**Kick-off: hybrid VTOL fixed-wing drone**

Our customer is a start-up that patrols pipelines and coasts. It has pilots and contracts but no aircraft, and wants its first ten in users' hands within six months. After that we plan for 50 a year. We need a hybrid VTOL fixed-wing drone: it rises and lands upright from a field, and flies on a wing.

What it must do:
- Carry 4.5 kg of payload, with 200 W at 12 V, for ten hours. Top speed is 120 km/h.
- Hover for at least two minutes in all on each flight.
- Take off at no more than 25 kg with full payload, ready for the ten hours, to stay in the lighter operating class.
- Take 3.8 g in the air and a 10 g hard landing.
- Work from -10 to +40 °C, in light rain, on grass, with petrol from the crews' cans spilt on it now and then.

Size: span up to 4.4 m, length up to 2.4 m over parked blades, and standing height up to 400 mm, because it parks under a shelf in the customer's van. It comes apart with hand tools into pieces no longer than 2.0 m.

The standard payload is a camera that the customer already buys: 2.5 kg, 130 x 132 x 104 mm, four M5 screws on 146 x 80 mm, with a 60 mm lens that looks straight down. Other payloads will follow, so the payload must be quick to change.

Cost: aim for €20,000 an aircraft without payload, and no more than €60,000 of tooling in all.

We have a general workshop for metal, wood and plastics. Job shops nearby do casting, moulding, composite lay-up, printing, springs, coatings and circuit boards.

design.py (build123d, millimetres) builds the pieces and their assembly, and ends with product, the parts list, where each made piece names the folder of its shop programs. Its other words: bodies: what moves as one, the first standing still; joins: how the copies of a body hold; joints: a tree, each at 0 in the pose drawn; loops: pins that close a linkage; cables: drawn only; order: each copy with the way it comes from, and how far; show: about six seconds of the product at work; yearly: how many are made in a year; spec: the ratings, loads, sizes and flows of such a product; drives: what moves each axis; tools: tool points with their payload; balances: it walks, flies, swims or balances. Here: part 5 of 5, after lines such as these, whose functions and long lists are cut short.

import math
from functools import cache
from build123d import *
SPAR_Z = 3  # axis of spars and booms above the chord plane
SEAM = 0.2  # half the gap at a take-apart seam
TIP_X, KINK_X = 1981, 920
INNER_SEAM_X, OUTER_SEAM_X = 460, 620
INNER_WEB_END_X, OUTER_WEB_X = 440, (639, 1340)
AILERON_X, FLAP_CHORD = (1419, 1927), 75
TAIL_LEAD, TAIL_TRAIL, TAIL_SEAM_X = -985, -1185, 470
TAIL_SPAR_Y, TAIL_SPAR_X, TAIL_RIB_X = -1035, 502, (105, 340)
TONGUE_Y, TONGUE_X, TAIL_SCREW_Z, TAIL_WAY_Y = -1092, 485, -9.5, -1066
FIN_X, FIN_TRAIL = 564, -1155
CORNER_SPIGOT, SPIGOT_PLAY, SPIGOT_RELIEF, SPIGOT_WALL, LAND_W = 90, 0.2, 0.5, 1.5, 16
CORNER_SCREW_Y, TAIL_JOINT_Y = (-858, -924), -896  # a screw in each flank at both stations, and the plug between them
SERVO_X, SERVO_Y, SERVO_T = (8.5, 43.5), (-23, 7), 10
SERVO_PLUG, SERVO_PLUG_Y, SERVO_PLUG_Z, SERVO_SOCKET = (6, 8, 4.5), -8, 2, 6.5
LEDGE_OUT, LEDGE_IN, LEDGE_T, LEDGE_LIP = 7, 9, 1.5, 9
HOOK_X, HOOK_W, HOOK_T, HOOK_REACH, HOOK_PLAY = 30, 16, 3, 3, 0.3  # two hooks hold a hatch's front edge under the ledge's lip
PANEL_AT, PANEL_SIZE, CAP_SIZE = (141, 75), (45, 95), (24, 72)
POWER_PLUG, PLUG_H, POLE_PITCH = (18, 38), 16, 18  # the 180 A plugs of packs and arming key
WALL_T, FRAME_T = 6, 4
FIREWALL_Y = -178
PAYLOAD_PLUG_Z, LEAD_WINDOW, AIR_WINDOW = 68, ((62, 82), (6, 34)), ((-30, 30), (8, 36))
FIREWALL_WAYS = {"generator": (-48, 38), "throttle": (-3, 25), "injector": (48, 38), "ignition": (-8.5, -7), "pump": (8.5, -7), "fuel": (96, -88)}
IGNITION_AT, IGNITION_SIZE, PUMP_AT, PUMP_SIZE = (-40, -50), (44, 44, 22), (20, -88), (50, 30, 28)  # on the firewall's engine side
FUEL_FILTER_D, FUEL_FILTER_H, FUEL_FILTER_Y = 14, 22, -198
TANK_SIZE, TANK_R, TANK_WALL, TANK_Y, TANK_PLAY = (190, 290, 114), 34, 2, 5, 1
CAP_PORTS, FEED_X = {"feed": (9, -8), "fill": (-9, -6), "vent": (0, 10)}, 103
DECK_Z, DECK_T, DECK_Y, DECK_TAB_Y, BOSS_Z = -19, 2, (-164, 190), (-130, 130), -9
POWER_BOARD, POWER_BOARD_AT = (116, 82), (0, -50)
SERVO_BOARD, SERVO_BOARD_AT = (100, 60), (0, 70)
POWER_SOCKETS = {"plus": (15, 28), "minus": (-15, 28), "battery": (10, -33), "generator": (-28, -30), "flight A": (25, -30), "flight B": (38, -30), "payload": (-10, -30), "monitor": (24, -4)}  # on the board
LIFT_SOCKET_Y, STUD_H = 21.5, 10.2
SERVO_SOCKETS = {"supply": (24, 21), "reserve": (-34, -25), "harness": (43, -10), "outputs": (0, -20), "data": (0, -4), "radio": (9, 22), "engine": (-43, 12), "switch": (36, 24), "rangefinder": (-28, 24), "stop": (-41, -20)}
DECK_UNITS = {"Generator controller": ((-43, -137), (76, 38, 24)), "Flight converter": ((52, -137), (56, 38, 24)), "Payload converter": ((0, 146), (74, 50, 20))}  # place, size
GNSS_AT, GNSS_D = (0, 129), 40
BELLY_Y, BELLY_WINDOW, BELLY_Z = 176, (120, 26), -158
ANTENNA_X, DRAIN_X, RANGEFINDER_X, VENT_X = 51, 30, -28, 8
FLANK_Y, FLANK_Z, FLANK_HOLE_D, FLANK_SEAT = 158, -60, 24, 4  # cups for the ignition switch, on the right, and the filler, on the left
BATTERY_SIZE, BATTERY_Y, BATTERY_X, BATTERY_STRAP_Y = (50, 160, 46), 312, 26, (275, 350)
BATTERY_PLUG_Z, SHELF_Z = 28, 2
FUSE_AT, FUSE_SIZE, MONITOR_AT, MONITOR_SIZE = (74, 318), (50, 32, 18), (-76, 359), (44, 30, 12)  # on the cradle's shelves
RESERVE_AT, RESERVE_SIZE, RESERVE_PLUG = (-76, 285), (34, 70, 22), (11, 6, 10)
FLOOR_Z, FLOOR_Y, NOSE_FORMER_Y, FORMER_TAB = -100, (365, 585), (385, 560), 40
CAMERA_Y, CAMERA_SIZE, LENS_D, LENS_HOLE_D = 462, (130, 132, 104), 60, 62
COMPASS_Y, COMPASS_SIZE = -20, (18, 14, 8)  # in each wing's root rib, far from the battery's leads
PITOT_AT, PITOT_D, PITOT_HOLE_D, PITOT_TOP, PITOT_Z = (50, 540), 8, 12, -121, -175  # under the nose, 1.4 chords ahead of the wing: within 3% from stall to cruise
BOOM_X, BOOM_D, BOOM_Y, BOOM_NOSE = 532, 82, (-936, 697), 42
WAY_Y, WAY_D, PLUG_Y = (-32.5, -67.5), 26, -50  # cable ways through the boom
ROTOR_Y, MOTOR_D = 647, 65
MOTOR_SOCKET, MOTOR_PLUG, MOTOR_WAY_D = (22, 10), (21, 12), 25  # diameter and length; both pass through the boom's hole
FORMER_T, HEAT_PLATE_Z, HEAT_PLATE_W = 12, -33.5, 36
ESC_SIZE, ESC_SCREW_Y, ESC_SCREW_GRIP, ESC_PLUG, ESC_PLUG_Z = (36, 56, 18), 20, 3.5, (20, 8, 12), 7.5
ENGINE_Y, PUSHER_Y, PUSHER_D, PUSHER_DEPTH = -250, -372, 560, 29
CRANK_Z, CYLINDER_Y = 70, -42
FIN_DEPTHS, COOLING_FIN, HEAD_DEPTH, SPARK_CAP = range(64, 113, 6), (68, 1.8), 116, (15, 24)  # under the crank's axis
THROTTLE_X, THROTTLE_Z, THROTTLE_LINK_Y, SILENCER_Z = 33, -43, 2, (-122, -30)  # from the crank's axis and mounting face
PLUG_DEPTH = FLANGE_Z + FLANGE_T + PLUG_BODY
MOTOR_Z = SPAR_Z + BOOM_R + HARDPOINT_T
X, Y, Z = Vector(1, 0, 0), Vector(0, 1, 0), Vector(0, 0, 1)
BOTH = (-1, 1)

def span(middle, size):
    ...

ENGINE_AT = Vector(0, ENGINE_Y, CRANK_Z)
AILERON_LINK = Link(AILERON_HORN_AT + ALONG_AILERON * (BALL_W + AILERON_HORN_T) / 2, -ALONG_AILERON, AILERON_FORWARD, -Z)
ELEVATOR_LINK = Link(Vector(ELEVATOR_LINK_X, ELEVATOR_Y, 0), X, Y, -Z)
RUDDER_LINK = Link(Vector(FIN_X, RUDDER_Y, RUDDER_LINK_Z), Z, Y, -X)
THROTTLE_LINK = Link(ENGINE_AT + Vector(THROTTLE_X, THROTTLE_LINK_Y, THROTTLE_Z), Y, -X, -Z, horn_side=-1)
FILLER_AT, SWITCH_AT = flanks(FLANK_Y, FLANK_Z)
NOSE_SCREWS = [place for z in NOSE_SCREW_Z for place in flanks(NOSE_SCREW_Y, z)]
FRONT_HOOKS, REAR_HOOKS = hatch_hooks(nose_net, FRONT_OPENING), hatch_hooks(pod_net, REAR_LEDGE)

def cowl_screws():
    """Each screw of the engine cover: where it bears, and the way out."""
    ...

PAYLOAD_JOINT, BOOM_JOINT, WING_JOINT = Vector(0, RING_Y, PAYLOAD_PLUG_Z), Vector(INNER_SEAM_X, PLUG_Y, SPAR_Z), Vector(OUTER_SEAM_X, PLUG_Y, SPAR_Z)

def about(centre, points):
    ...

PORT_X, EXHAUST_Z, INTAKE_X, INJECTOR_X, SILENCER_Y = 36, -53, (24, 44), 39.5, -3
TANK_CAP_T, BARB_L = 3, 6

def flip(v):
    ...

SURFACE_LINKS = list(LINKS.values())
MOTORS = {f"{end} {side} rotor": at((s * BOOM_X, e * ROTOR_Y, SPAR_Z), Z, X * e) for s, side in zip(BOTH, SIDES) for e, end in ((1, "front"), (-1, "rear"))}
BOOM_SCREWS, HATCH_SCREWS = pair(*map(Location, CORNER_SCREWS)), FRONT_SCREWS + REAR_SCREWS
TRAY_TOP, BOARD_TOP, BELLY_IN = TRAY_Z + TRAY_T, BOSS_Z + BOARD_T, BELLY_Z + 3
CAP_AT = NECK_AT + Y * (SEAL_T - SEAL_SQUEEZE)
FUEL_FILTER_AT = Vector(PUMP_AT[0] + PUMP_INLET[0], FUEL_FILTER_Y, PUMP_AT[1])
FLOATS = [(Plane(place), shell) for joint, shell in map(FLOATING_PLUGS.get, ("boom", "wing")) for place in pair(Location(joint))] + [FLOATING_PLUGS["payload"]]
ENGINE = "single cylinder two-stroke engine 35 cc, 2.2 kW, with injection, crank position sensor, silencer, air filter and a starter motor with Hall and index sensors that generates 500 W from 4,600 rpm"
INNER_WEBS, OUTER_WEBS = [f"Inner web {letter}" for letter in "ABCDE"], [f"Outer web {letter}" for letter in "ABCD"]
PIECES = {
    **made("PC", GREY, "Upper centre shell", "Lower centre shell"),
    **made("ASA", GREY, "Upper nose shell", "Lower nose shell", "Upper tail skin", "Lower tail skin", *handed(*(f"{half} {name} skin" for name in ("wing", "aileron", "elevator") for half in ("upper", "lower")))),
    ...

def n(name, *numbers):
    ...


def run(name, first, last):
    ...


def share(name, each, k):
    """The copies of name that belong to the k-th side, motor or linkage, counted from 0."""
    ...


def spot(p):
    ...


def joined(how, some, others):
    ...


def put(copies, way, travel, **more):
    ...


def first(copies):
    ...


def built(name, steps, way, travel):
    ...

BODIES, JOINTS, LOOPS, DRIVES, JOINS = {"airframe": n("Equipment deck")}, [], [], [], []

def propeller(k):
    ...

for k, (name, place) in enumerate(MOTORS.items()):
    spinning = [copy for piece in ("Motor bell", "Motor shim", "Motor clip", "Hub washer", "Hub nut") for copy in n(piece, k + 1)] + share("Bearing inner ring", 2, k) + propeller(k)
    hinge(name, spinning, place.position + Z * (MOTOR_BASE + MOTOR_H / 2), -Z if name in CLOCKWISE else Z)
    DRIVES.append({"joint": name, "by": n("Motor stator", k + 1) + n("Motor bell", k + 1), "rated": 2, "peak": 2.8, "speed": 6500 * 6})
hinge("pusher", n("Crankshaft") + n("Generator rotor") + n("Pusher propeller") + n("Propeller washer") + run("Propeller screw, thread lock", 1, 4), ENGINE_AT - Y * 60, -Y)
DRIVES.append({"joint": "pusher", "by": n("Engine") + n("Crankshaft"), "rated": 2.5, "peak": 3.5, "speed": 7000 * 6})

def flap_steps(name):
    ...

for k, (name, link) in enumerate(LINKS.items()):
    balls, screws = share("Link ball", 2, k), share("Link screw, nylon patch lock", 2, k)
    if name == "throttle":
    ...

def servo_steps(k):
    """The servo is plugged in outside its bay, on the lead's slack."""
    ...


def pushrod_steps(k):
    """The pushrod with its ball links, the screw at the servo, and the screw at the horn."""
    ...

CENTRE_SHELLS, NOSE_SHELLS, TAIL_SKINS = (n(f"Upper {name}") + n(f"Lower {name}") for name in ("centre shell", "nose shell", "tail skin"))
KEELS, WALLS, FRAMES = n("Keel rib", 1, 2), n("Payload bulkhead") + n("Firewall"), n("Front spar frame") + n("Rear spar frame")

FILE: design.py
INNER_RIBS, SPARS = run("Inner rib", 1, 4) + n("Left inner end rib") + n("Right inner end rib"), n("Centre spar") + n("Rear spar")
NOSE_FORMERS, NOSE_INSERTS, STOP_INSERTS = n("Rear nose former") + n("Front nose former"), run("Insert M4", 15, 18), n("Insert M4", 19, 20)
GROMMETS = run("Grommet", 1, len(FIREWALL_WAYS))
JOINS += [
    *joined("glue", KEELS, n("Equipment deck") + WALLS + FRAMES + SPARS), *joined("glue", INNER_RIBS, CENTRE_SHELLS), *joined("glue", INNER_RIBS[4:], SPARS[:1]),
    *joined("glue", CENTRE_SHELLS[1:], CENTRE_SHELLS[:1] + WALLS + FRAMES + n("Belly panel") + n("Flank cup", 1, 2) + n("Cooling duct") + n("Rear fairing")), *joined("glue", n("Cooling duct"), n("Firewall") + n("Duct seal")),
    *joined("glue", CENTRE_SHELLS[:1], n("Payload bulkhead") + n("Rear hatch frame") + n("Arming panel")), *joined("glue", n("Rear fairing"), n("Rear hatch frame")),
    *joined("glue", n("Rear spar"), INNER_RIBS[4:] + n("Incidence pin", 1, 2)), *joined("glue", n("Centre spar"), n("Spar bush", 1, 4)),
    *joined("glue", n("Arming panel"), n("Arming socket")), *joined("glue", n("Arming cap"), n("Arming plug")), *joined("press", n("Arming plug"), n("Arming socket")),
    *joined("glue", n("Belly panel"), n("Rangefinder")), *joined("glue", n("Pitot mount"), NOSE_SHELLS[1:] + n("Pitot probe")), *joined("tie", n("Tank strap", 1, 2), n("Fuel tank") + n("Equipment deck")),
    *joined("press", run("Insert M3", 1, 4), n("Equipment deck")), *joined("glue", n("Avionics tray"), n("Satellite receiver") + n("Radio stop")),
    *([plug, pack, "press"] for plug, pack in zip(n("Battery plug", 1, 2), n("Lift battery", 1, 2))),
    *joined("tie", n("Battery strap", 1, 2), n("Lift battery", 1, 2) + n("Battery cradle")), *joined("press", run("Insert M5", 1, 4), n("Battery cradle")),
    *joined("tie", n("Reserve strap"), n("Reserve battery")), *joined("press", n("Reserve plug"), n("Reserve battery")),
    *joined("glue", GROMMETS + n("Ignition unit"), n("Firewall")), *joined("press", n("Tee nut", 1, 2), n("Firewall")), *joined("press", run("Tee nut", 3, 6), n("Payload floor")),
    *joined("press", NOSE_INSERTS + STOP_INSERTS, n("Payload bulkhead")), *joined("glue", n("Payload bulkhead"), n("Payload socket")), *joined("glue", n("Nose ring"), NOSE_SHELLS),
    *joined("press", n("Payload plug"), n("Payload socket")),
    *joined("glue", NOSE_SHELLS[:1], NOSE_SHELLS[1:] + n("Front hatch frame")), *joined("glue", NOSE_FORMERS, NOSE_SHELLS[1:] + n("Payload floor")), *joined("glue", n("Nose strip"), NOSE_SHELLS),
    *joined("press", n("Insert M3", 5, 6), n("Front hatch frame")), *joined("press", n("Insert M3", 7, 8), n("Rear hatch frame")),
    *([f"{end} hatch gasket-1", f"{end} hatch frame-1", "glue"] for end in ("Front", "Rear")),
    *joined("glue", TAIL_SKINS[:1], TAIL_SKINS[1:]), *joined("glue", n("Tail web") + n("Tail edge strip"), TAIL_SKINS),
    *joined("glue", n("Tail centre rib"), n("Tail spar") + n("Tail web") + n("Tail edge strip") + n("Elevator hinge pin") + TAIL_SKINS),
]


def web_steps(k, webs, strip, rib, skins):
    """Foam webs drop into the ribs' notches, and a strip lies against their noses; both skins are bonded to each."""
    webs, strip = [f"{name}-{k + 1}" for name in webs], n(strip, k + 1)
    JOINS.extend(joined("glue", webs + strip, rib + skins))
    return [put(webs, Z, 50), put(strip, Y, 30)]


def float_steps(k, plug):
    """A D-sub is laid into the k-th floating seat, and shut in by two keepers."""
    way = -FLOATS[k][0].z_dir
    return [put(plug, way, 20), put(share("Plug keeper", 2, k), way, 12), put(share("Keeper screw", 2, k), way, 12)]


def ledge_steps(k, end):
    """A hatch's frame with its inserts and gasket."""
    inserts = [put([insert], screw.z_dir, 12) for insert, screw in zip(share("Insert M3", 2, k + 2), HATCH_SCREWS[2 * k:])]
    return built(f"{end.lower()} ledge", [first(n(f"{end} hatch frame")), *inserts, put(n(f"{end} hatch gasket"), Z, 10)], -Z, 100)


def hatch_steps(k, end, hooks):
    """A hatch slides forward under the lip with its rear edge raised, is laid down, and is screwed."""
    pivot, slide = Vector(0, hooks[0].origin.Y, hooks[0].origin.Z + LEDGE_LIP), hooks[0].y_dir * -(HOOK_REACH + 1)
    screws = [put([copy], screw.z_dir, 12) for copy, screw in zip(share("Hatch screw, nylon patch lock", 2, k), HATCH_SCREWS[2 * k:])]
    return [{"put": n(f"{end} hatch"), "turn": {"at": spot(pivot), "axis": [1, 0, 0], "angle": -1}, "path": [[0, round(slide.Y, 2), round(slide.Z, 2)], [0, 0, 60]]}, *screws]


def flank_steps(k, cup, unit, unit_side):
    """A cup with the filler or the switch, which comes from outside (1) or inside (-1)."""
    way = cup.z_dir * unit_side
    return built(f"flank cup {k + 1}", [first(n("Flank cup", k + 1)), put(unit, way, 25), put(n("Panel nut", k + 4), -way, 20)], cup.z_dir, 30)


POD = [
    first(n("Equipment deck")), put(run("Insert M3", 1, 4), Z, 8), put(KEELS[:1], -X, 15), put(KEELS[1:], X, 15), put(n("Centre spar"), X, 600), put(n("Rear spar"), X, 600),
    *built("bulkhead", [first(n("Payload bulkhead")), *(put([insert], screw.z_dir, 10) for insert, screw in zip(NOSE_INSERTS, NOSE_SCREWS)), put(STOP_INSERTS, Y, 10), put(n("Payload socket"), Y, 20),
                        *built("cradle", [first(n("Battery cradle")), put(run("Insert M5", 1, 4), -Y, 10)], Y, 10), put(run("Cradle screw, thread lock", 1, 4), -Y, 15)], Y, 30),
    *built("firewall", [first(n("Firewall")), put(GROMMETS + n("Tee nut", 1, 2), Y, 10), put(n("Fuel pump") + n("Ignition unit"), -Y, 10), put(n("Pump screw, thread lock", 1, 2), -Y, 15),
                        put(n("Fuel filter"), X, 10)], -Y, 30),
    put(FRAMES, -Z, 130),
]

for k, (s, side) in enumerate(zip(BOTH, ("Left", "Right"))):
    pin, dowel = n("Incidence pin", k + 1), n("Stop dowel", k + 1)
    JOINS += joined("glue", n(f"{side} inner end rib"), n("Boom socket", k + 1)) + joined("press", dowel, pin)
    POD += [put(share("Inner rib", 2, k), X * s, 240), *built(f"{side} end rib", [first(n(f"{side} inner end rib")), put(n("Boom socket", k + 1), X * s, 20)], X * s, 20),
            put(n("Spar bush", 3 * k + 1), X * s, 240), *built(f"{side} pin", [first(pin), put(dowel, Y, 20)], X * s, 80),
            *web_steps(k, INNER_WEBS, "Inner edge strip", n("Inner rib", 2 * k + 1), CENTRE_SHELLS)]
POD += [
    *built("lower shell", [first(CENTRE_SHELLS[1:]), *flank_steps(0, FILLER_AT, n("Fuel fitting", 1), 1), *flank_steps(1, SWITCH_AT, n("Ignition switch"), -1),
                           *built("belly", [first(n("Belly panel")), put(n("Antenna", 1, 2) + n("Fuel fitting", 2), -Z, 20), put(n("Rangefinder"), Z, 35), put(run("Panel nut", 1, 3), Z, 20)], -Z, 30)], -Z, 170),
    *built("upper shell", [first(CENTRE_SHELLS[:1]), *ledge_steps(1, "Rear"),
                           *built("arming", [first(n("Arming panel")), put(n("Arming socket"), -Z, 20)], -Z, 50)], Z, 110),
    put(n("Rear fairing"), Z, 100), *built("duct", [first(n("Cooling duct")), put(n("Duct seal"), -Y, 10)], -Y, 90),
    # With the nose off, the tank goes in, and comes out, through the bulkhead
    *built("tank", [first(n("Fuel tank")), put(n("Cap seal"), Y, 5), put(n("Tank cap"), Y, 20)], Y, 560), {"put": n("Tank strap", 1, 2), "in_place": "tied"},
    {"put": n("Tank stop", 1, 2), "path": [[0, 0, 6], [0, 24, 0], [0, 0, -10], [0, 240, 0]]}, put(n("Tank stop screw, thread lock", 1, 2), Y, 15),
]

ENGINE_PARTS = [f"{name}-1" for name, piece in PIECES.items() if piece.get("bought") == ENGINE]
*THROTTLE_ROD, LEVER_SCREW = pushrod_steps(6)
POWER_PLANT = [
    {"group": "power plant", "steps": [
        first(n("Engine plate")), put(run("Engine standoff", 1, 4), -Y, 10), put(run("Engine screw, thread lock", 1, 4), Y, 20),
        put(run("Engine isolator", 1, 4), Y, 10), put(run("Isolator screw, thread lock", 1, 4), -Y, 15),
        put(n("Throttle bracket"), -Y, 10), put(n("Bracket screw, thread lock", 1, 2), -Y, 10), *servo_steps(6), *THROTTLE_ROD,
        put(ENGINE_PARTS, -Y, 80), put(run("Engine screw, thread lock", 5, 8), -Y, 20), LEVER_SCREW, put(n("Heat shield"), Y, 10), put(n("Shield screw, thread lock", 1, 2), Y, 10),
        put(n("Cylinder baffle"), -Z, 60), put(n("Baffle screw, thread lock", 1, 2), -Z, 10)]},
    {"put": ["@power plant"], "path": [[0, -4, 0], [0, 0, 160]]},
    *({"put": run(name, 1, 4), "path": [[0, 45, 0], [0, 0, 120]]} for name in ("Firewall washer", "Firewall screw, thread lock")), put(n("Engine cover"), Z, 120),
    *(put(n("Cover screw", k + 1), way, 12) for k, (_, way) in enumerate(cowl_screws())),
]

# All of these go in, and come out, through the rear hatch
ELECTRICS = [
    *({"put": n(name), "path": [[0, 0, 20], [0, -30 if centre[1] > 0 else 28, 0], [0, 0, 110]]} for name, (centre, _) in DECK_UNITS.items()),
    put(n("Power board") + n("Servo board"), Z, 110), put(run("Deck screw", 1, 14), Z, 15), put(run("Tray damper", 1, 4), Z, 10),
    *built("avionics", [first(n("Avionics tray")), put(n("Autopilot") + n("Engine controller") + n("Radio", 1, 2) + n("Satellite receiver") + n("Radio stop"), Z, 10), put(run("Tray screw, thread lock", 1, 8), -Z, 10)], Z, 70),
    put(run("Tray screw, thread lock", 9, 12), Z, 10),
]

NOSE = [
    put(n("Main fuse") + n("Cell monitor"), Z, 25), put(run("Deck screw", 15, 18), Z, 15),
    *built("nose", [first(n("Nose ring")), *float_steps(4, n("Payload plug")),
                    *built("nose floor", [first(NOSE_SHELLS[1:]), put(n("Pitot mount"), Z, 30), put(n("Pitot probe"), -Z, 25), put(NOSE_FORMERS, Z, 160),
                                          *built("floor", [first(n("Payload floor")), put(run("Tee nut", 3, 6), -Z, 8)], Z, 110), put(n("Nose strip"), Z, 10)], Y, 20),
                    *built("nose top", [first(NOSE_SHELLS[:1]), *ledge_steps(0, "Front")], Z, 100)], Y, 200),
    *(put(n("Nose screw, nylon patch lock", k), screw.z_dir, 15) for k, screw in enumerate(NOSE_SCREWS, 1)),
    put(n("Camera"), Z, 240), put(run("Camera screw, thread lock", 1, 4), Z, 15),
    # The packs go in, and come out, through the front hatch
    {"put": n("Lift battery", 1, 2), "path": [[0, 0, 9], [0, 56, 0], [0, 0, 100]]}, {"put": n("Battery strap", 1, 2), "in_place": "tied"}, put(n("Battery plug", 1, 2), Y, 15),
    {"put": n("Reserve battery"), "path": [[0, 0, 15], [0, 34, 0], [0, 0, 100]]}, {"put": n("Reserve strap"), "in_place": "tied"},
    {"put": n("Reserve plug"), "path": [[0, -8, 0], [0, 0, 20], [0, 55, 0], [0, 0, 100]]},
]


def motor_steps(k):
    """The motor is plugged in above the boom, on the slack of its leads; the plug then goes down through the boom's hole."""
    motor = [f"{name}-{k + 1}" for name in ("Motor stator", "Motor winding", "Motor bell", "Motor shim", "Motor clip")] + share("Bearing outer ring", 2, k) + share("Bearing inner ring", 2, k)
    steps = [first(motor), put(n("Motor hardpoint", k + 1), -Z, 10), put(share("Motor screw, thread lock", 4, k), -Z, 15), put(n("Motor plug", k + 1), -Z, 15)]
    JOINS.extend(joined("press", n("Motor plug", k + 1), motor[:1]))
    return [*built(f"motor {k + 1}", steps, Z, 30), put(share("Hardpoint screw, thread lock", 2, k), Z, 15)]


def controller_steps(k, formers, way, travel):
    """A motor controller on its heat plate between two formers, each with a boom nut; they slide into the boom as one. Formers are (copy, the way it comes from)."""
    steps = [first(n("Heat plate", k + 1)), put(n("Motor controller", k + 1), Z, 10), put(share("Controller screw, thread lock", 2, k), -Z, 10)]
    for (copy, end), nut in zip(formers, share("Boom nut", 2, k)):
        steps += [put(copy, end, 15), put([nut], Z, 10)]
        JOINS.extend(joined("glue", copy, n("Heat plate", k + 1) + [nut]))
    JOINS.extend(joined("press", n("Controller plug", k + 1), n("Motor controller", k + 1)))
    return built(f"controller {k + 1}", [*steps, put(n("Controller plug", k + 1), -way, 25)], way, travel)


def boom_steps(k, s, side):
    """The saddle is bonded on first; then the leads are drawn in, each controller is plugged in at the tube's end and slid home, and the D-subs are fitted last."""
    boom, saddle, leg, rings = n("Boom", k + 1), n(f"{side} saddle"), n("Leg", k + 1), share("Boom former", 3, k)
    JOINS.extend(joined("glue", saddle, boom) + joined("press", n("Insert M4", 2 * k + 1), leg)
                 + joined("press", n("Boom plug", k + 1), n("Boom socket", k + 1)) + joined("press", n("Wing socket", k + 1), n("Signal plug", 2 * k + 1)))
    steps = [
        first(boom), put(saddle, Y, 920),
        *controller_steps(2 * k, [(rings[:1], -Y), (n("Boom nose", k + 1), Y)], Y, 110), *controller_steps(2 * k + 1, [(rings[1:2], Y), (rings[2:], -Y)], -Y, 350),
        put(share("Heat plate screw, thread lock", 2, k), -Z, 12), put(leg, -Z, 20), put(share("Leg screw, thread lock", 2, k), -Z, 15), *motor_steps(2 * k), *motor_steps(2 * k + 1),
        *float_steps(k, n("Boom plug", k + 1)), *float_steps(k + 2, n("Wing socket", k + 1)),
        put(n("Insert M4", 2 * k + 1), -Z, 10), put(n("Foot", 2 * k + 1), -Z, 10), put(n("Foot screw, thread lock", 2 * k + 1), -Z, 15),
    ]
    return [*built(f"{side} boom", steps, X * s, 170), put(n("Wing joiner", k + 1), X * s, 390)]


def wing_steps(k, s, side):
    out, link = X * s, SURFACE_LINKS[k]
    socket, spar, web, pin, bushes = n("Socket tube", k + 1), n("Outer spar", k + 1), n("Aileron web", k + 1), n("Aileron hinge pin", k + 1), share("Spar bush", 3, k)[1:]
    root, bay, skins = n(f"{side} root rib"), n(f"{side} aileron servo rib"), n(f"{side} upper wing skin") + n(f"{side} lower wing skin")
    on_socket = share("Outer rib", 2, k) + n("Socket rib", k + 1)
    on_spar = n("Middle rib", k + 1) + n("Inner hinge rib", k + 1) + bay + n("Aileron rib", k + 1)
    last, tip = n("Outer hinge rib", k + 1), n("Tip rib", k + 1)
    JOINS.extend(joined("glue", socket, root + bushes) + joined("glue", spar, bushes) + joined("glue", skins, root + on_socket + on_spar + last + tip + web)
                 + joined("glue", skins[:1], skins[1:]) + joined("glue", bay, web + pin) + joined("glue", web, on_spar[3:]) + joined("glue", root, n("Signal plug", 2 * k + 1) + n("Compass", k + 1)))
    aileron = [*flap_steps(f"{side} aileron"), put(n("Aileron horn", k + 1), -Z, 15), put(n("Cup washer", 2 * k + 2), Z, 10), put(n("Horn screw, nylon patch lock", k + 1), Z, 15)]
    steps = [
        first(socket), put(root, -out, 20), put(n("Signal plug", 2 * k + 1) + n("Compass", k + 1), -out, 20), put(on_socket, out, 350), *built(f"{side} spar", [first(spar), put(bushes, -out, 280)], out, 280),
        put(on_spar, out, 700), put(web, -link.forward, 30), *built(f"{side} aileron", aileron, -link.forward, 90), put(last, out, 15), put(pin, -link.axis, 530),
        *web_steps(k, OUTER_WEBS, "Outer edge strip", on_socket[:1], skins), put(skins[1:], -Z, 40), put(tip, Z, 30), put(skins[:1], Z, 40), *servo_steps(k), *pushrod_steps(k),
    ]
    return [*built(f"{side} wing", steps, out, 220), put(n("Cup washer", 2 * k + 1), Z, 10), put(n("Wing lock screw, nylon patch lock", k + 1), Z, 25)]


def tail_steps():
    skeleton, closing, corners = [first(n("Tail spar")), put(n("Tail centre rib"), X, 520)], [], []
    surfaces, ends = [put(n("Tail web"), -Y, 30)], [put(n("Elevator hinge pin"), X, 880)]
    for k, (s, side) in enumerate(zip(BOTH, ("Left", "Right"))):
        out, corner, end, bay, hinge_rib = X * s, n(f"{side} tail corner"), n(f"{side} tail end rib"), n(f"{side} elevator servo rib"), n("Tail hinge rib", k + 1)
        short, inserts, plug, socket = share("Tail rib", 2, k) + bay, n("Insert M4", 2 * k + 2) + share("Insert M4", 4, k + 1), n("Signal plug", 2 * k + 2), n("Tail socket", k + 1)
        JOINS.extend(joined("glue", short + hinge_rib + end, TAIL_SKINS) + joined("glue", short[:1], n("Tail web"))
                     + joined("glue", corner, socket + n("Rudder hinge pin", k + 1)) + joined("press", inserts, corner) + joined("press", n("Insert M4", k + 13), end))
        skeleton.append(put(short, out, 420))
        surfaces += [put(hinge_rib, out, 80), *built(f"{side} elevator", [*flap_steps(f"{side} elevator"), put(n("Tail horn", k + 1), -Z, 15)], -Y, 90)]
        ends += built(f"{side} tail end", [first(end), put(n("Insert M4", k + 13), -Z, 10)], out, 50)
        closing += [*servo_steps(2 + k), *pushrod_steps(2 + k)]
        fin = [first(corner), put(inserts[:1], -Z, 10), put(inserts[1:3], -out, 10), put(inserts[3:], out, 10), put(socket, Y, 70), put(plug, Y, 60), put(share("Jack screw, nylon patch lock", 2, k), Y, 10),
               *built(f"{side} rudder", [first(n(f"{side} rudder")), put(n("Tail horn", k + 3), -out, 15)], -Y, 60),
               put(n("Rudder hinge pin", k + 1), -Z, 175), *servo_steps(4 + k), *pushrod_steps(4 + k), put(n("Foot", 2 * k + 2), -Z, 10), put(n("Foot screw, thread lock", 2 * k + 2), -Z, 15)]
        corners += [*built(f"{side} fin", fin, out, 40), put(n("Tailplane screw, nylon patch lock", k + 1), -Z, 15)]
    steps = [*skeleton, *surfaces, *ends, put(n("Tail edge strip"), Y, 30), put(TAIL_SKINS[1:], -Z, 30), put(TAIL_SKINS[:1], Z, 30), *closing, *corners]
    return [*built("tail", steps, -Y, CORNER_SPIGOT + 20), *(put(n("Boom screw, thread lock", k), Plane(screw).z_dir, 12) for k, screw in enumerate(BOOM_SCREWS, 1))]


ORDER = [*POD, *POWER_PLANT, *ELECTRICS, *NOSE]
for k, (s, side) in enumerate(zip(BOTH, ("Left", "Right"))):
    ORDER += boom_steps(k, s, side) + wing_steps(k, s, side)
ORDER += [
    *tail_steps(), *hatch_steps(0, "Front", FRONT_HOOKS), *hatch_steps(1, "Rear", REAR_HOOKS),
    put([copy for k in range(4) for copy in propeller(k)], Z, 30), put(run("Hub washer", 1, 4), Z, 15), put(run("Hub nut", 1, 4), Z, 15),
    put(n("Pusher propeller"), -Y, 40), put(n("Propeller washer"), -Y, 10), put(run("Propeller screw, thread lock", 1, 4), -Y, 40),
    *built("arming key", [first(n("Arming cap")), put(n("Arming plug"), -Z, 15)], Z, 45),
]


# ---------------------------------------------------------------- cables and hoses
# Battery bus, 44.4 V: two packs in series and the 30 A fuse feed the power board's battery stud, the generator's socket, the payload converter and each half of the flight converter, all behind fuses of their own.
#   It is live once the packs are plugged in, so that the aircraft is set up and checked with its rotors dead.
# Lift bus, 117 A in hover at 29.5 kg and 200 A for seconds: from the 150 A fuse through the arming plug to the power board's plus stud. All plugs in it bear 180 A, and 300 A for seconds.
#   From the board a 60 A fuse and a pair of 4 mm2 feed each motor controller, through 70 A contacts at the boom's joint; a short there opens that fuse alone, and the aircraft flies on its wing.
#   Three phase leads and a lead for Hall and index sensors reach each motor's plug in a loop that lets it come 100 out of the boom.
#   The board's shunt and divider give the autopilot the battery's volts and its amps both ways, and a second 5 V.
# Each pack's plug leads its cell taps and thermistor to the cell monitor, which balances the twelve cells and reports by CAN. No switch lies in the packs' discharging path.
#   The autopilot counts the charge out and back, holds charging to 5.5 A, and stops it at 4.15 V on any cell, over 45 C, or without word from the monitor.
# The arming plug is the stop: pulling it cuts the lift bus, and its signal contacts cut the engine controller, which stops spark, fuel and starter.
#   The ignition switch in the right flank lies in the same loop, and stops the engine alone.
# The radio stop has a 12 V fuse of its own on the servo board. One of its latching contacts lies in that loop too; the other gates the signals to the four motor controllers, which stop without them.
# Generator, 50 V 10 A: three phases, Hall and index sensors to its controller, which starts the engine, charges the battery bus and parks the pusher; the engine controller commands it.
# Flight rail, 12 V 10 A, from either half of the flight converter to the servo board; if both fail, the reserve battery feeds it through a fuse and a diode for 12 minutes.
#   The servo board fuses 12 V for the left and right servos, the radios and the engine controller, and makes 5 V 1 A for the autopilot and its sensors.
#   It passes the autopilot's outputs to one harness a side: two motor controllers, aileron, elevator and rudder. Each compass has a lead of its own.
# Payload rail, 12 V 17 A, from a converter of its own to three contacts a pole in the payload's plug, which also carries Ethernet to the right radio and a serial line to the autopilot.
#   Four more contacts bring the autopilot's own 5 V and CAN to the pitot probe.
# The engine controller drives fuel pump, injector, ignition unit and throttle servo; the injector's lead also brings crank and head sensors.
# Fuel: the valve in the left flank fills the tank, which vents through a riser to the belly; pick-up, filter, pump and injector follow in that order.
#   All fuel under pressure is behind the firewall. Each hose is clipped on its barb, and the bays drain overboard.
# Cooling air enters under the chin, passes payload, packs and deck, and leaves through the firewall. The cylinder has a duct of its own.

RED, BLACK_WIRE, SIGNAL, HOSE = "#b3261e rubber", "black rubber", "#7d838c rubber", "#d8b92a rubber"
MAIN_D, LIFT_D = 6.4, 4.4  # silicone wire of 10 and 4 mm2


def lead(d, finish, *corners):
    """A cable along straight runs, with bends of a little over three diameters."""
    points = [Vector(p) for p in corners]
    ways = [(b - a).normalized() for a, b in zip(points, points[1:])]
    through = [(points[0], ways[0])]
    for p, before, after in zip(points[1:], ways, ways[1:]):
        turn = math.radians(before.get_angle(after))
        back = max(3.2 * d * math.tan(turn / 2), 3)
        through += [(p - before * back, before), (p + after * back, after)]
    through.append((points[-1], ways[-1]))
    through = [now for now, then in zip(through, [*through[1:], None]) if then is None or (then[0] - now[0]).length > 1]
    return {"d": d, "finish": finish, "through": [["airframe", spot(p), [round(v, 3) for v in way]] for p, way in through]}


def rising(board, socket, z):
    """The first two corners of a lead that leaves a board's socket, or the lug on a battery stud, upward."""
    centre, sockets = (POWER_BOARD_AT, POWER_SOCKETS) if board == "power" else (SERVO_BOARD_AT, SERVO_SOCKETS)
    return [(*about(centre, [sockets[socket]])[0], height) for height in (BOARD_TOP + (STUD_H if socket in ("plus", "minus", "battery") else 0), z)]


def servo_lead(flat, *corners):
    """Three cores side by side along flat: ground, 12 V and signal."""
    return [(1.4, finish, *(Vector(p) + flat * off for p in corners)) for finish, off in ((BLACK_WIRE, -1.4), (RED, 0), (SIGNAL, 1.4))]


def to_servo(link):
    """The last corners of a servo's lead: a zigzag of slack, and the plug."""
    end = SERVO_X[1] + SERVO_PLUG[0]
    return [link.at(end + x, SERVO_PLUG_Y + y, SERVO_PLUG_Z) for x, y in ((48, 0), (40, 13), (24, -13), (16, 0), (0, 0))]


def fold(near, far, half, z):
    """Corners of a lead that doubles back in the right boom, so that what it feeds can be drawn out."""
    return [(BOOM_X - half, far, z), (BOOM_X, far, z), (BOOM_X, near, z), (BOOM_X + half, near, z)]


def side_cables(s):
    """From the boards through the inner wing to the boom, the outer wing and the tail."""
    socket, plug, wing, tail = INNER_SEAM_X - PLUG_DEPTH, INNER_SEAM_X + PLUG_DEPTH, OUTER_SEAM_X + PLUG_DEPTH, TAIL_JOINT_Y - PLUG_DEPTH
    esc_z, low, aileron_y = SPAR_Z + HEAT_PLATE_Z + ESC_PLUG_Z, SPAR_Z - 24, PLUG_Y - 12
    runs = [(6, SIGNAL, *rising("servo", "harness", LANE_Z), (43, PLUG_Y, LANE_Z), (92, PLUG_Y, SPAR_Z), (socket, PLUG_Y, SPAR_Z)),
            (3.5, SIGNAL, (plug, PLUG_Y + 9.5, SPAR_Z), (OUTER_SEAM_X - 42, PLUG_Y + 9.5, SPAR_Z), (OUTER_SEAM_X - 28, PLUG_Y, SPAR_Z), (OUTER_SEAM_X - PLUG_DEPTH, PLUG_Y, SPAR_Z)),
            *servo_lead(Z, (wing, PLUG_Y - 6, SPAR_Z), (wing + 30, aileron_y, SPAR_Z), (OUTER_WEB_X[1] + 10, aileron_y, SPAR_Z), (AILERON_X[0] - 20, -30, SPAR_Z), (AILERON_X[0] + 40, -30, SPAR_Z), *to_servo(AILERON_LINK)),
            (4, SIGNAL, (plug, PLUG_Y - 10, SPAR_Z), (BOOM_X - 22, PLUG_Y - 10, SPAR_Z), (BOOM_X + 12, PLUG_Y - 10, 17), (BOOM_X + 12, -700, 17), (BOOM_X - 26, -745, SPAR_Z), *fold(-750, -810, 26, SPAR_Z),
             (BOOM_X + 26, -825, SPAR_Z), (BOOM_X, -860, SPAR_Z), (BOOM_X, TAIL_JOINT_Y + PLUG_DEPTH, SPAR_Z)),
            *servo_lead(Z, (BOOM_X - 4, tail, SPAR_Z), (BOOM_X - 4, -1000, 0), (BOOM_X - 14, TAIL_WAY_Y, -3), (TAIL_SEAM_X + 15, TAIL_WAY_Y, 0), (TAIL_RIB_X[1] - 5, TAIL_WAY_Y, 0), *to_servo(ELEVATOR_LINK)),
            *servo_lead(X, (BOOM_X + 4, tail, SPAR_Z), (BOOM_X + 4, -1000, -4), (FIN_X - 20, -1040, -17), *to_servo(RUDDER_LINK)),
            (2.5, SIGNAL, (26, -8, 48), (64, -8, 48), (64, PLUG_Y + 10, 20), (96, PLUG_Y + 10, SPAR_Z), (socket, PLUG_Y + 10, SPAR_Z)),
            (2.5, SIGNAL, (wing, PLUG_Y + 7, SPAR_Z), (wing + 12, PLUG_Y + 7, SPAR_Z), (wing + 12, COMPASS_Y, SPAR_Z), (OUTER_SEAM_X + SEAM + COMPASS_SIZE[2], COMPASS_Y, SPAR_Z)),
            (3, BLACK_WIRE, (ANTENNA_X, BELLY_Y, BELLY_Z + 9), (ANTENNA_X, BELLY_Y, ROUND_TANK[0][1]), *((x, BELLY_Y, z) for x, z in ROUND_TANK), *((ROUND_TANK[1][0], 196, z) for z in (-70, 45)), (60, 150, 45), (60, 123, 45)),
            (3.5, SIGNAL, *rising("servo", "radio", 45), (21, 92, 45))]
    for end in BOTH:
        esc = end * (ROTOR_Y - ESC_SIZE[1] / 2)
        for d, finish, off, x, z in ((LIFT_D, RED, 24.5, -6, -3), (LIFT_D, BLACK_WIRE, 19, 0, 3), (3, SIGNAL, 14.5, 5, 8)):
            y, slack = PLUG_Y + end * off, fold(end * 215, end * (305 if end > 0 else 415), 35, z)
            runs.append((d, finish, (plug, y, SPAR_Z), (BOOM_X - 32, y, SPAR_Z), (BOOM_X + x, y, low), (BOOM_X + x, end * 125, low), (BOOM_X - 35, end * 195, z), *slack,
                         (BOOM_X + 35, esc - end * 165, z), (BOOM_X - x, esc - end * 100, esc_z), (BOOM_X - x, esc - end * ESC_PLUG[2], esc_z)))
            if finish != SIGNAL:
                runs.append((d, finish, (POWER_BOARD[0] / 2, y, BOARD_TOP + 2), (75, y, BOARD_TOP + 2), (98, y, SPAR_Z), (socket, y, SPAR_Z)))
        for d, finish, x in ((LIFT_D, RED, -6.2), (LIFT_D, BLACK_WIRE, -1.7), (LIFT_D, "#1f56a8 rubber", 2.8), (2.2, SIGNAL, 6.2)):
            under, over = SPAR_Z + HEAT_PLATE_Z + ESC_SIZE[2] - 3, MOTOR_Z - MOTOR_SOCKET[1] - MOTOR_PLUG[1]
            corners = ((ESC_SIZE[1] / 2, under), (MOTOR_LOOP, under), (MOTOR_LOOP, over - 14.2), (0, over - 14.2), (0, over))
            runs.append((d, finish, *((BOOM_X + x, end * (ROTOR_Y - inboard), z) for inboard, z in corners)))
    return [lead(d, finish, *(flip(Vector(p)) if s < 0 else p for p in points)) for d, finish, *points in runs]


PACK_Y, SOCKET_X, ECU_Z, LANE_Z = BATTERY_Y + BATTERY_SIZE[1] / 2 + PLUG_H, PANEL_AT[0] - POWER_PLUG[0] / 2, TRAY_TOP + 10, 26
MINUS_Z, PLUS_Z = span(BATTERY_PLUG_Z, POLE_PITCH)
LIFT_POLE_Y, LIVE_POLE_Y = span(PANEL_AT[1], POLE_PITCH)
FUSE_REAR, FUSE_FRONT = span(FUSE_AT[1], FUSE_SIZE[0])
SHELF_LEAD_Z, MONITOR_TOP, OVER_RESERVE_Z, MOTOR_LOOP = SHELF_Z + 11, SHELF_Z + MONITOR_SIZE[2], SHELF_Z + RESERVE_SIZE[2] + 6, 110
UNIT_TOP = {name: BOSS_Z + size[2] for name, (_, size) in DECK_UNITS.items()}
ROUND_TANK = (76, -135.5), (97.5, -114)  # thin leads keep to the wall, out of the tank's way
INJECTOR_AT, SPARK_Z = ENGINE_AT + (INJECTOR_X, CYLINDER_Y, THROTTLE_Z + 28), CRANK_Z - HEAD_DEPTH - SPARK_CAP[1] + 5
SWITCH_TAGS = SWITCH_AT.origin - SWITCH_AT.z_dir * (FLANK_SEAT + 16)
FEED_Z, TANK_FLOOR = FIREWALL_WAYS["fuel"][1], DECK_Z - TANK_SIZE[2] + TANK_WALL


def from_pack(x, z, to_x, to_z):
    """The first corners of a lead that leaves a pack's plug and turns back."""
    return [(x, PACK_Y, z), (x, PACK_Y + 23, z), (to_x, PACK_Y + 23, to_z)]


def from_cap(port, run):
    """The first corners of a hose on the tank's cap: it runs forward outside the tank, or aft inside it."""
    x, z = CAP_PORTS[port]
    start = CAP_AT + (x, TANK_CAP_T + BARB_L if run > 0 else -BARB_L, z)
    return [start, start + Y * run]


def firewall_way(name, *ys):
    """Corners on the axis of a grommet."""
    x, z = FIREWALL_WAYS[name]
    return [(x, y, z) for y in ys]


def to_payload(x, y):
    """The last corners of a lead to the payload's socket."""
    return [(x, y, PAYLOAD_PLUG_Z), PAYLOAD_JOINT + (x, -PLUG_DEPTH, 0)]


def from_payload(side):
    """The first corners of a lead that leaves the payload's plug and goes round the cradle."""
    return [PAYLOAD_JOINT + (side * 10, y, 0) for y in (PLUG_DEPTH, 38)] + [(side * 62, 244, 56), (side * 106, 275, 30), (side * 108, 400, -50)]


CABLES = [
    lead(MAIN_D, RED, *from_pack(BATTERY_X, PLUS_Z, FUSE_AT[0], PLUS_Z), (FUSE_AT[0], 380, SHELF_LEAD_Z), (FUSE_AT[0], FUSE_FRONT, SHELF_LEAD_Z)),
    lead(MAIN_D, RED, *from_pack(-BATTERY_X, PLUS_Z, BATTERY_X, MINUS_Z), (BATTERY_X, PACK_Y, MINUS_Z)),
    lead(MAIN_D, BLACK_WIRE, *from_pack(-BATTERY_X, MINUS_Z, -71, OVER_RESERVE_Z), (-71, 185, OVER_RESERVE_Z), (-18, 150, LANE_Z), *rising("power", "minus", LANE_Z)[::-1]),
    lead(MAIN_D, RED, (67.5, FUSE_REAR, SHELF_LEAD_Z), (67.5, 170, SHELF_LEAD_Z), (67.5, LIVE_POLE_Y, -4), (SOCKET_X, LIVE_POLE_Y, -4)),
    lead(MAIN_D, RED, (SOCKET_X, LIFT_POLE_Y, -4), (92, LIFT_POLE_Y, -4), (62, LIFT_POLE_Y, 14), (15, LIFT_POLE_Y + 14, LANE_Z), *rising("power", "plus", LANE_Z)[::-1]),
    lead(LIFT_D, RED, (78, FUSE_REAR, SHELF_LEAD_Z), (78, 190, SHELF_LEAD_Z), (76, 160, LANE_Z), (76, -83, LANE_Z), *rising("power", "battery", LANE_Z)[::-1]),
    *(lead(3, SIGNAL, (x, PACK_Y - PLUG_H / 2, BATTERY_PLUG_Z + POWER_PLUG[1] / 2), (x, PACK_Y - PLUG_H / 2, z), (-85, y, z), (-85, y, MONITOR_TOP)) for x, y, z in ((-BATTERY_X, 366, 57), (BATTERY_X, 376, 61))),
    lead(3, SIGNAL, (-78, 343, MONITOR_TOP), (-78, 343, OVER_RESERVE_Z), (-78, 192, OVER_RESERVE_Z), (-70, 172, 58), (-16, 62, 58), (-16, 38, 58)),
    lead(4, RED, (RESERVE_AT[0], RESERVE_AT[1] - RESERVE_SIZE[1] / 2 - RESERVE_PLUG[2], SHELF_LEAD_Z), (RESERVE_AT[0], 185, SHELF_LEAD_Z), (-34, 105, 15), *rising("servo", "reserve", 15)[::-1]),
    lead(6, BLACK_WIRE, (-33.5, ENGINE_Y, CRANK_Z), (-33.5, -230, CRANK_Z), *firewall_way("generator", -203, -137), (FIREWALL_WAYS["generator"][0], -137, UNIT_TOP["Generator controller"])),
    lead(4, RED, *rising("power", "generator", 12), (-28, -118, 12)),
    *(lead(4, RED, *rising("power", f"flight {half}", 12), (x, -118, 12)) for half, x in (("A", 36), ("B", 50))),
    lead(4, RED, (70, -118, 12), (70, -80, 13), (86, -58, 18), (86, -15, LANE_Z), (86, 45, LANE_Z), (86, 91, 14), *rising("servo", "supply", 14)[::-1]),
    lead(4, RED, *rising("power", "payload", LANE_Z), (-33, -40, LANE_Z), (-33, 135, LANE_Z), (-33, 135, UNIT_TOP["Payload converter"])),
    lead(3, SIGNAL, *rising("power", "monitor", 14), (54, -26, 14), (54, -26, 48), (26, -26, 48)),
    lead(5, RED, (-8, 160, UNIT_TOP["Payload converter"]), *to_payload(-8, 160)),
    lead(4, SIGNAL, (30, 123, 47), (30, 145, 47), *to_payload(7, 168)),
    lead(3, SIGNAL, (16, 38, 58), (16, 62, 58), *to_payload(0, 140)),
    lead(6, BLACK_WIRE, *from_payload(-1), (-100, CAMERA_Y, -50), (-CAMERA_SIZE[0] / 2, CAMERA_Y, -50)),
    lead(3, SIGNAL, *from_payload(1), (96, PITOT_AT[1] - 25, -70), (84, PITOT_AT[1], PITOT_TOP + 12), (*PITOT_AT, PITOT_TOP + 12), (*PITOT_AT, PITOT_TOP)),
    lead(5, SIGNAL, *rising("servo", "outputs", 6), (-7, 60, LANE_Z), (-7, 60, 52), (-7, 38, 52)),
    lead(4, SIGNAL, *rising("servo", "data", 6), (3, 62, LANE_Z), (3, 62, 52), (3, 38, 52)),
    lead(3, SIGNAL, (-2, GNSS_AT[1] - GNSS_D / 2, 41), (-2, 38, 41)),
    lead(3, SIGNAL, *rising("servo", "stop", 0), (-56, 38, 22), (-56, 38, 44), (-56, 26, 44)),
    lead(4, SIGNAL, *rising("servo", "engine", 16), (-72, 60, LANE_Z), (-72, -60, LANE_Z), (-66, -88, ECU_Z), (-40, -88, ECU_Z)),
    lead(3, SIGNAL, (0, -62, ECU_Z), (0, -48, ECU_Z)),
    lead(2.5, SIGNAL, (-30, -114, ECU_Z), (-30, -134, ECU_Z), (-27, -134, UNIT_TOP["Generator controller"])),
    lead(3.5, SIGNAL, (-16, -114, ECU_Z), (-16, -162, ECU_Z), *firewall_way("ignition", -162, -188), (-6, -188, IGNITION_AT[1]), (IGNITION_AT[0] + IGNITION_SIZE[0] / 2, -188, IGNITION_AT[1])),
    *(lead(2, finish, *(Vector(p) + X * off for p in ((10, -114, ECU_Z), (10, -162, ECU_Z), *firewall_way("pump", -162, -188), (10, -188, PUMP_AT[1] + PUMP_SIZE[1] / 2))))
      for finish, off in ((RED, -1), (BLACK_WIRE, 1))),
    lead(5, BLACK_WIRE, *((x, y, SPARK_Z) for x, y in ((-44, FIREWALL_Y - IGNITION_SIZE[2]), (-44, -256), (0, -262), (0, ENGINE_Y + CYLINDER_Y + SPARK_CAP[0] / 2)))),
    *(lead(*core) for core in servo_lead(X, (-3, -114, ECU_Z), (-3, -132, ECU_Z), *firewall_way("throttle", -152), to_servo(THROTTLE_LINK)[-1])),
    lead(3, BLACK_WIRE, (34, -114, ECU_Z), (34, -130, ECU_Z), *firewall_way("injector", -155, -200), (44.3, -232, 44), INJECTOR_AT + (2, 22, -5), INJECTOR_AT + (0, 4, -5)),
    lead(3, RED, *rising("servo", "switch", 4), (50, PANEL_AT[1], 4), (66, PANEL_AT[1], -7.5), (SOCKET_X, PANEL_AT[1], -7.5)),
    lead(3, RED, (SOCKET_X, PANEL_AT[1], -2), (116, PANEL_AT[1], -2), (100, PANEL_AT[1], 8), (102, 192, 8), (102, 192, SWITCH_TAGS.Z), SWITCH_TAGS + Y * 5),
    lead(3, SIGNAL, (RANGEFINDER_X - 15, 170, -138), *((-x, 170, z) for x, z in ROUND_TANK), *((-ROUND_TANK[1][0], 192, z) for z in (-45, 4)), (-58, 116, 4), *rising("servo", "rangefinder", 4)[::-1]),
    lead(5, HOSE, *from_cap("feed", -40), (0, 60, TANK_FLOOR + 4), (0, -10, TANK_FLOOR + 4)),  # pick-up, with a weighted end
    lead(5, HOSE, *from_cap("vent", -35), (0, 100, DECK_Z - 7)),  # vent riser
    lead(5, HOSE, *from_cap("vent", 17), (0, 194, -108), (VENT_X, BELLY_Y, -128), (VENT_X, BELLY_Y, BELLY_Z + 14)),
    lead(5, HOSE, *from_cap("fill", 19), (-55, 190, -70), *(FILLER_AT.origin - FILLER_AT.z_dir * (FLANK_SEAT + depth) for depth in (34, 14))),
    lead(5, HOSE, *from_cap("feed", 18), (70, 186, FEED_Z), (FEED_X, 148, FEED_Z), (FEED_X, -112, FEED_Z), *firewall_way("fuel", -150, FUEL_FILTER_Y), FUEL_FILTER_AT + X * (FUEL_FILTER_H + 9)),
    lead(5, HOSE, (39.5, -198, PUMP_AT[1] + PUMP_SIZE[1] / 2), (39.5, -198, -50), (39.5, -208, -22), (39.5, -208, 16), (39.5, -228, 36), (39.5, -242, 71.5), INJECTOR_AT + Z * 16.5, INJECTOR_AT),
    *side_cables(-1), *side_cables(1),
]


def flying(seconds, lift, push, **surfaces):
    return {"move": {**{name: lift for name in MOTORS}, "pusher": push, **{name.replace("_", " "): angle for name, angle in surfaces.items()}}, "seconds": seconds, "steady": True}


product = {
    "name": "Hybrid VTOL fixed-wing drone",
    "yearly": 50,
    "pieces": PIECES,
    "bodies": BODIES,
    "joins": JOINS,
    "joints": JOINTS,
    "loops": LOOPS,
    "drives": DRIVES,
    "tools": [{"on": "Payload floor-1", "at": spot((0, CAMERA_Y, FLOOR_Z + FRAME_T)), "payload_kg": 4.5}],  # the camera counts toward it; the aircraft balances with 2 to 4.5 kg here
    "balances": True,
    "cables": CABLES,
    "order": ORDER,
    "show": [
        flying(1.5, 1440, 0, throttle=-30),
        flying(1.5, 2880, 1080, throttle=40, left_elevator=-10, right_elevator=-10),
        flying(1, 2880, 2160, throttle=10, left_aileron=20, right_aileron=-20, left_elevator=-25, right_elevator=-25, left_rudder=25, right_rudder=25),
        flying(1, 2880, 3240, left_aileron=-20, right_aileron=20, left_elevator=25, right_elevator=25, left_rudder=-25, right_rudder=-25),
        flying(1, 3600, 3600, throttle=0, left_aileron=0, right_aileron=0, left_elevator=0, right_elevator=0, left_rudder=0, right_rudder=0),
        flying(0.5, 4320, 3600),
    ],
    # The mass is an estimate: 25 kg at take-off, less 4.5 kg of payload and 4 kg of fuel, with the camera's 2.5 kg; the length is over the parked blades
    "spec": {"size": [2 * TIP_X, 2140, 330], "grams": 19000, "volts": 44.4, "watts": 5200},
}
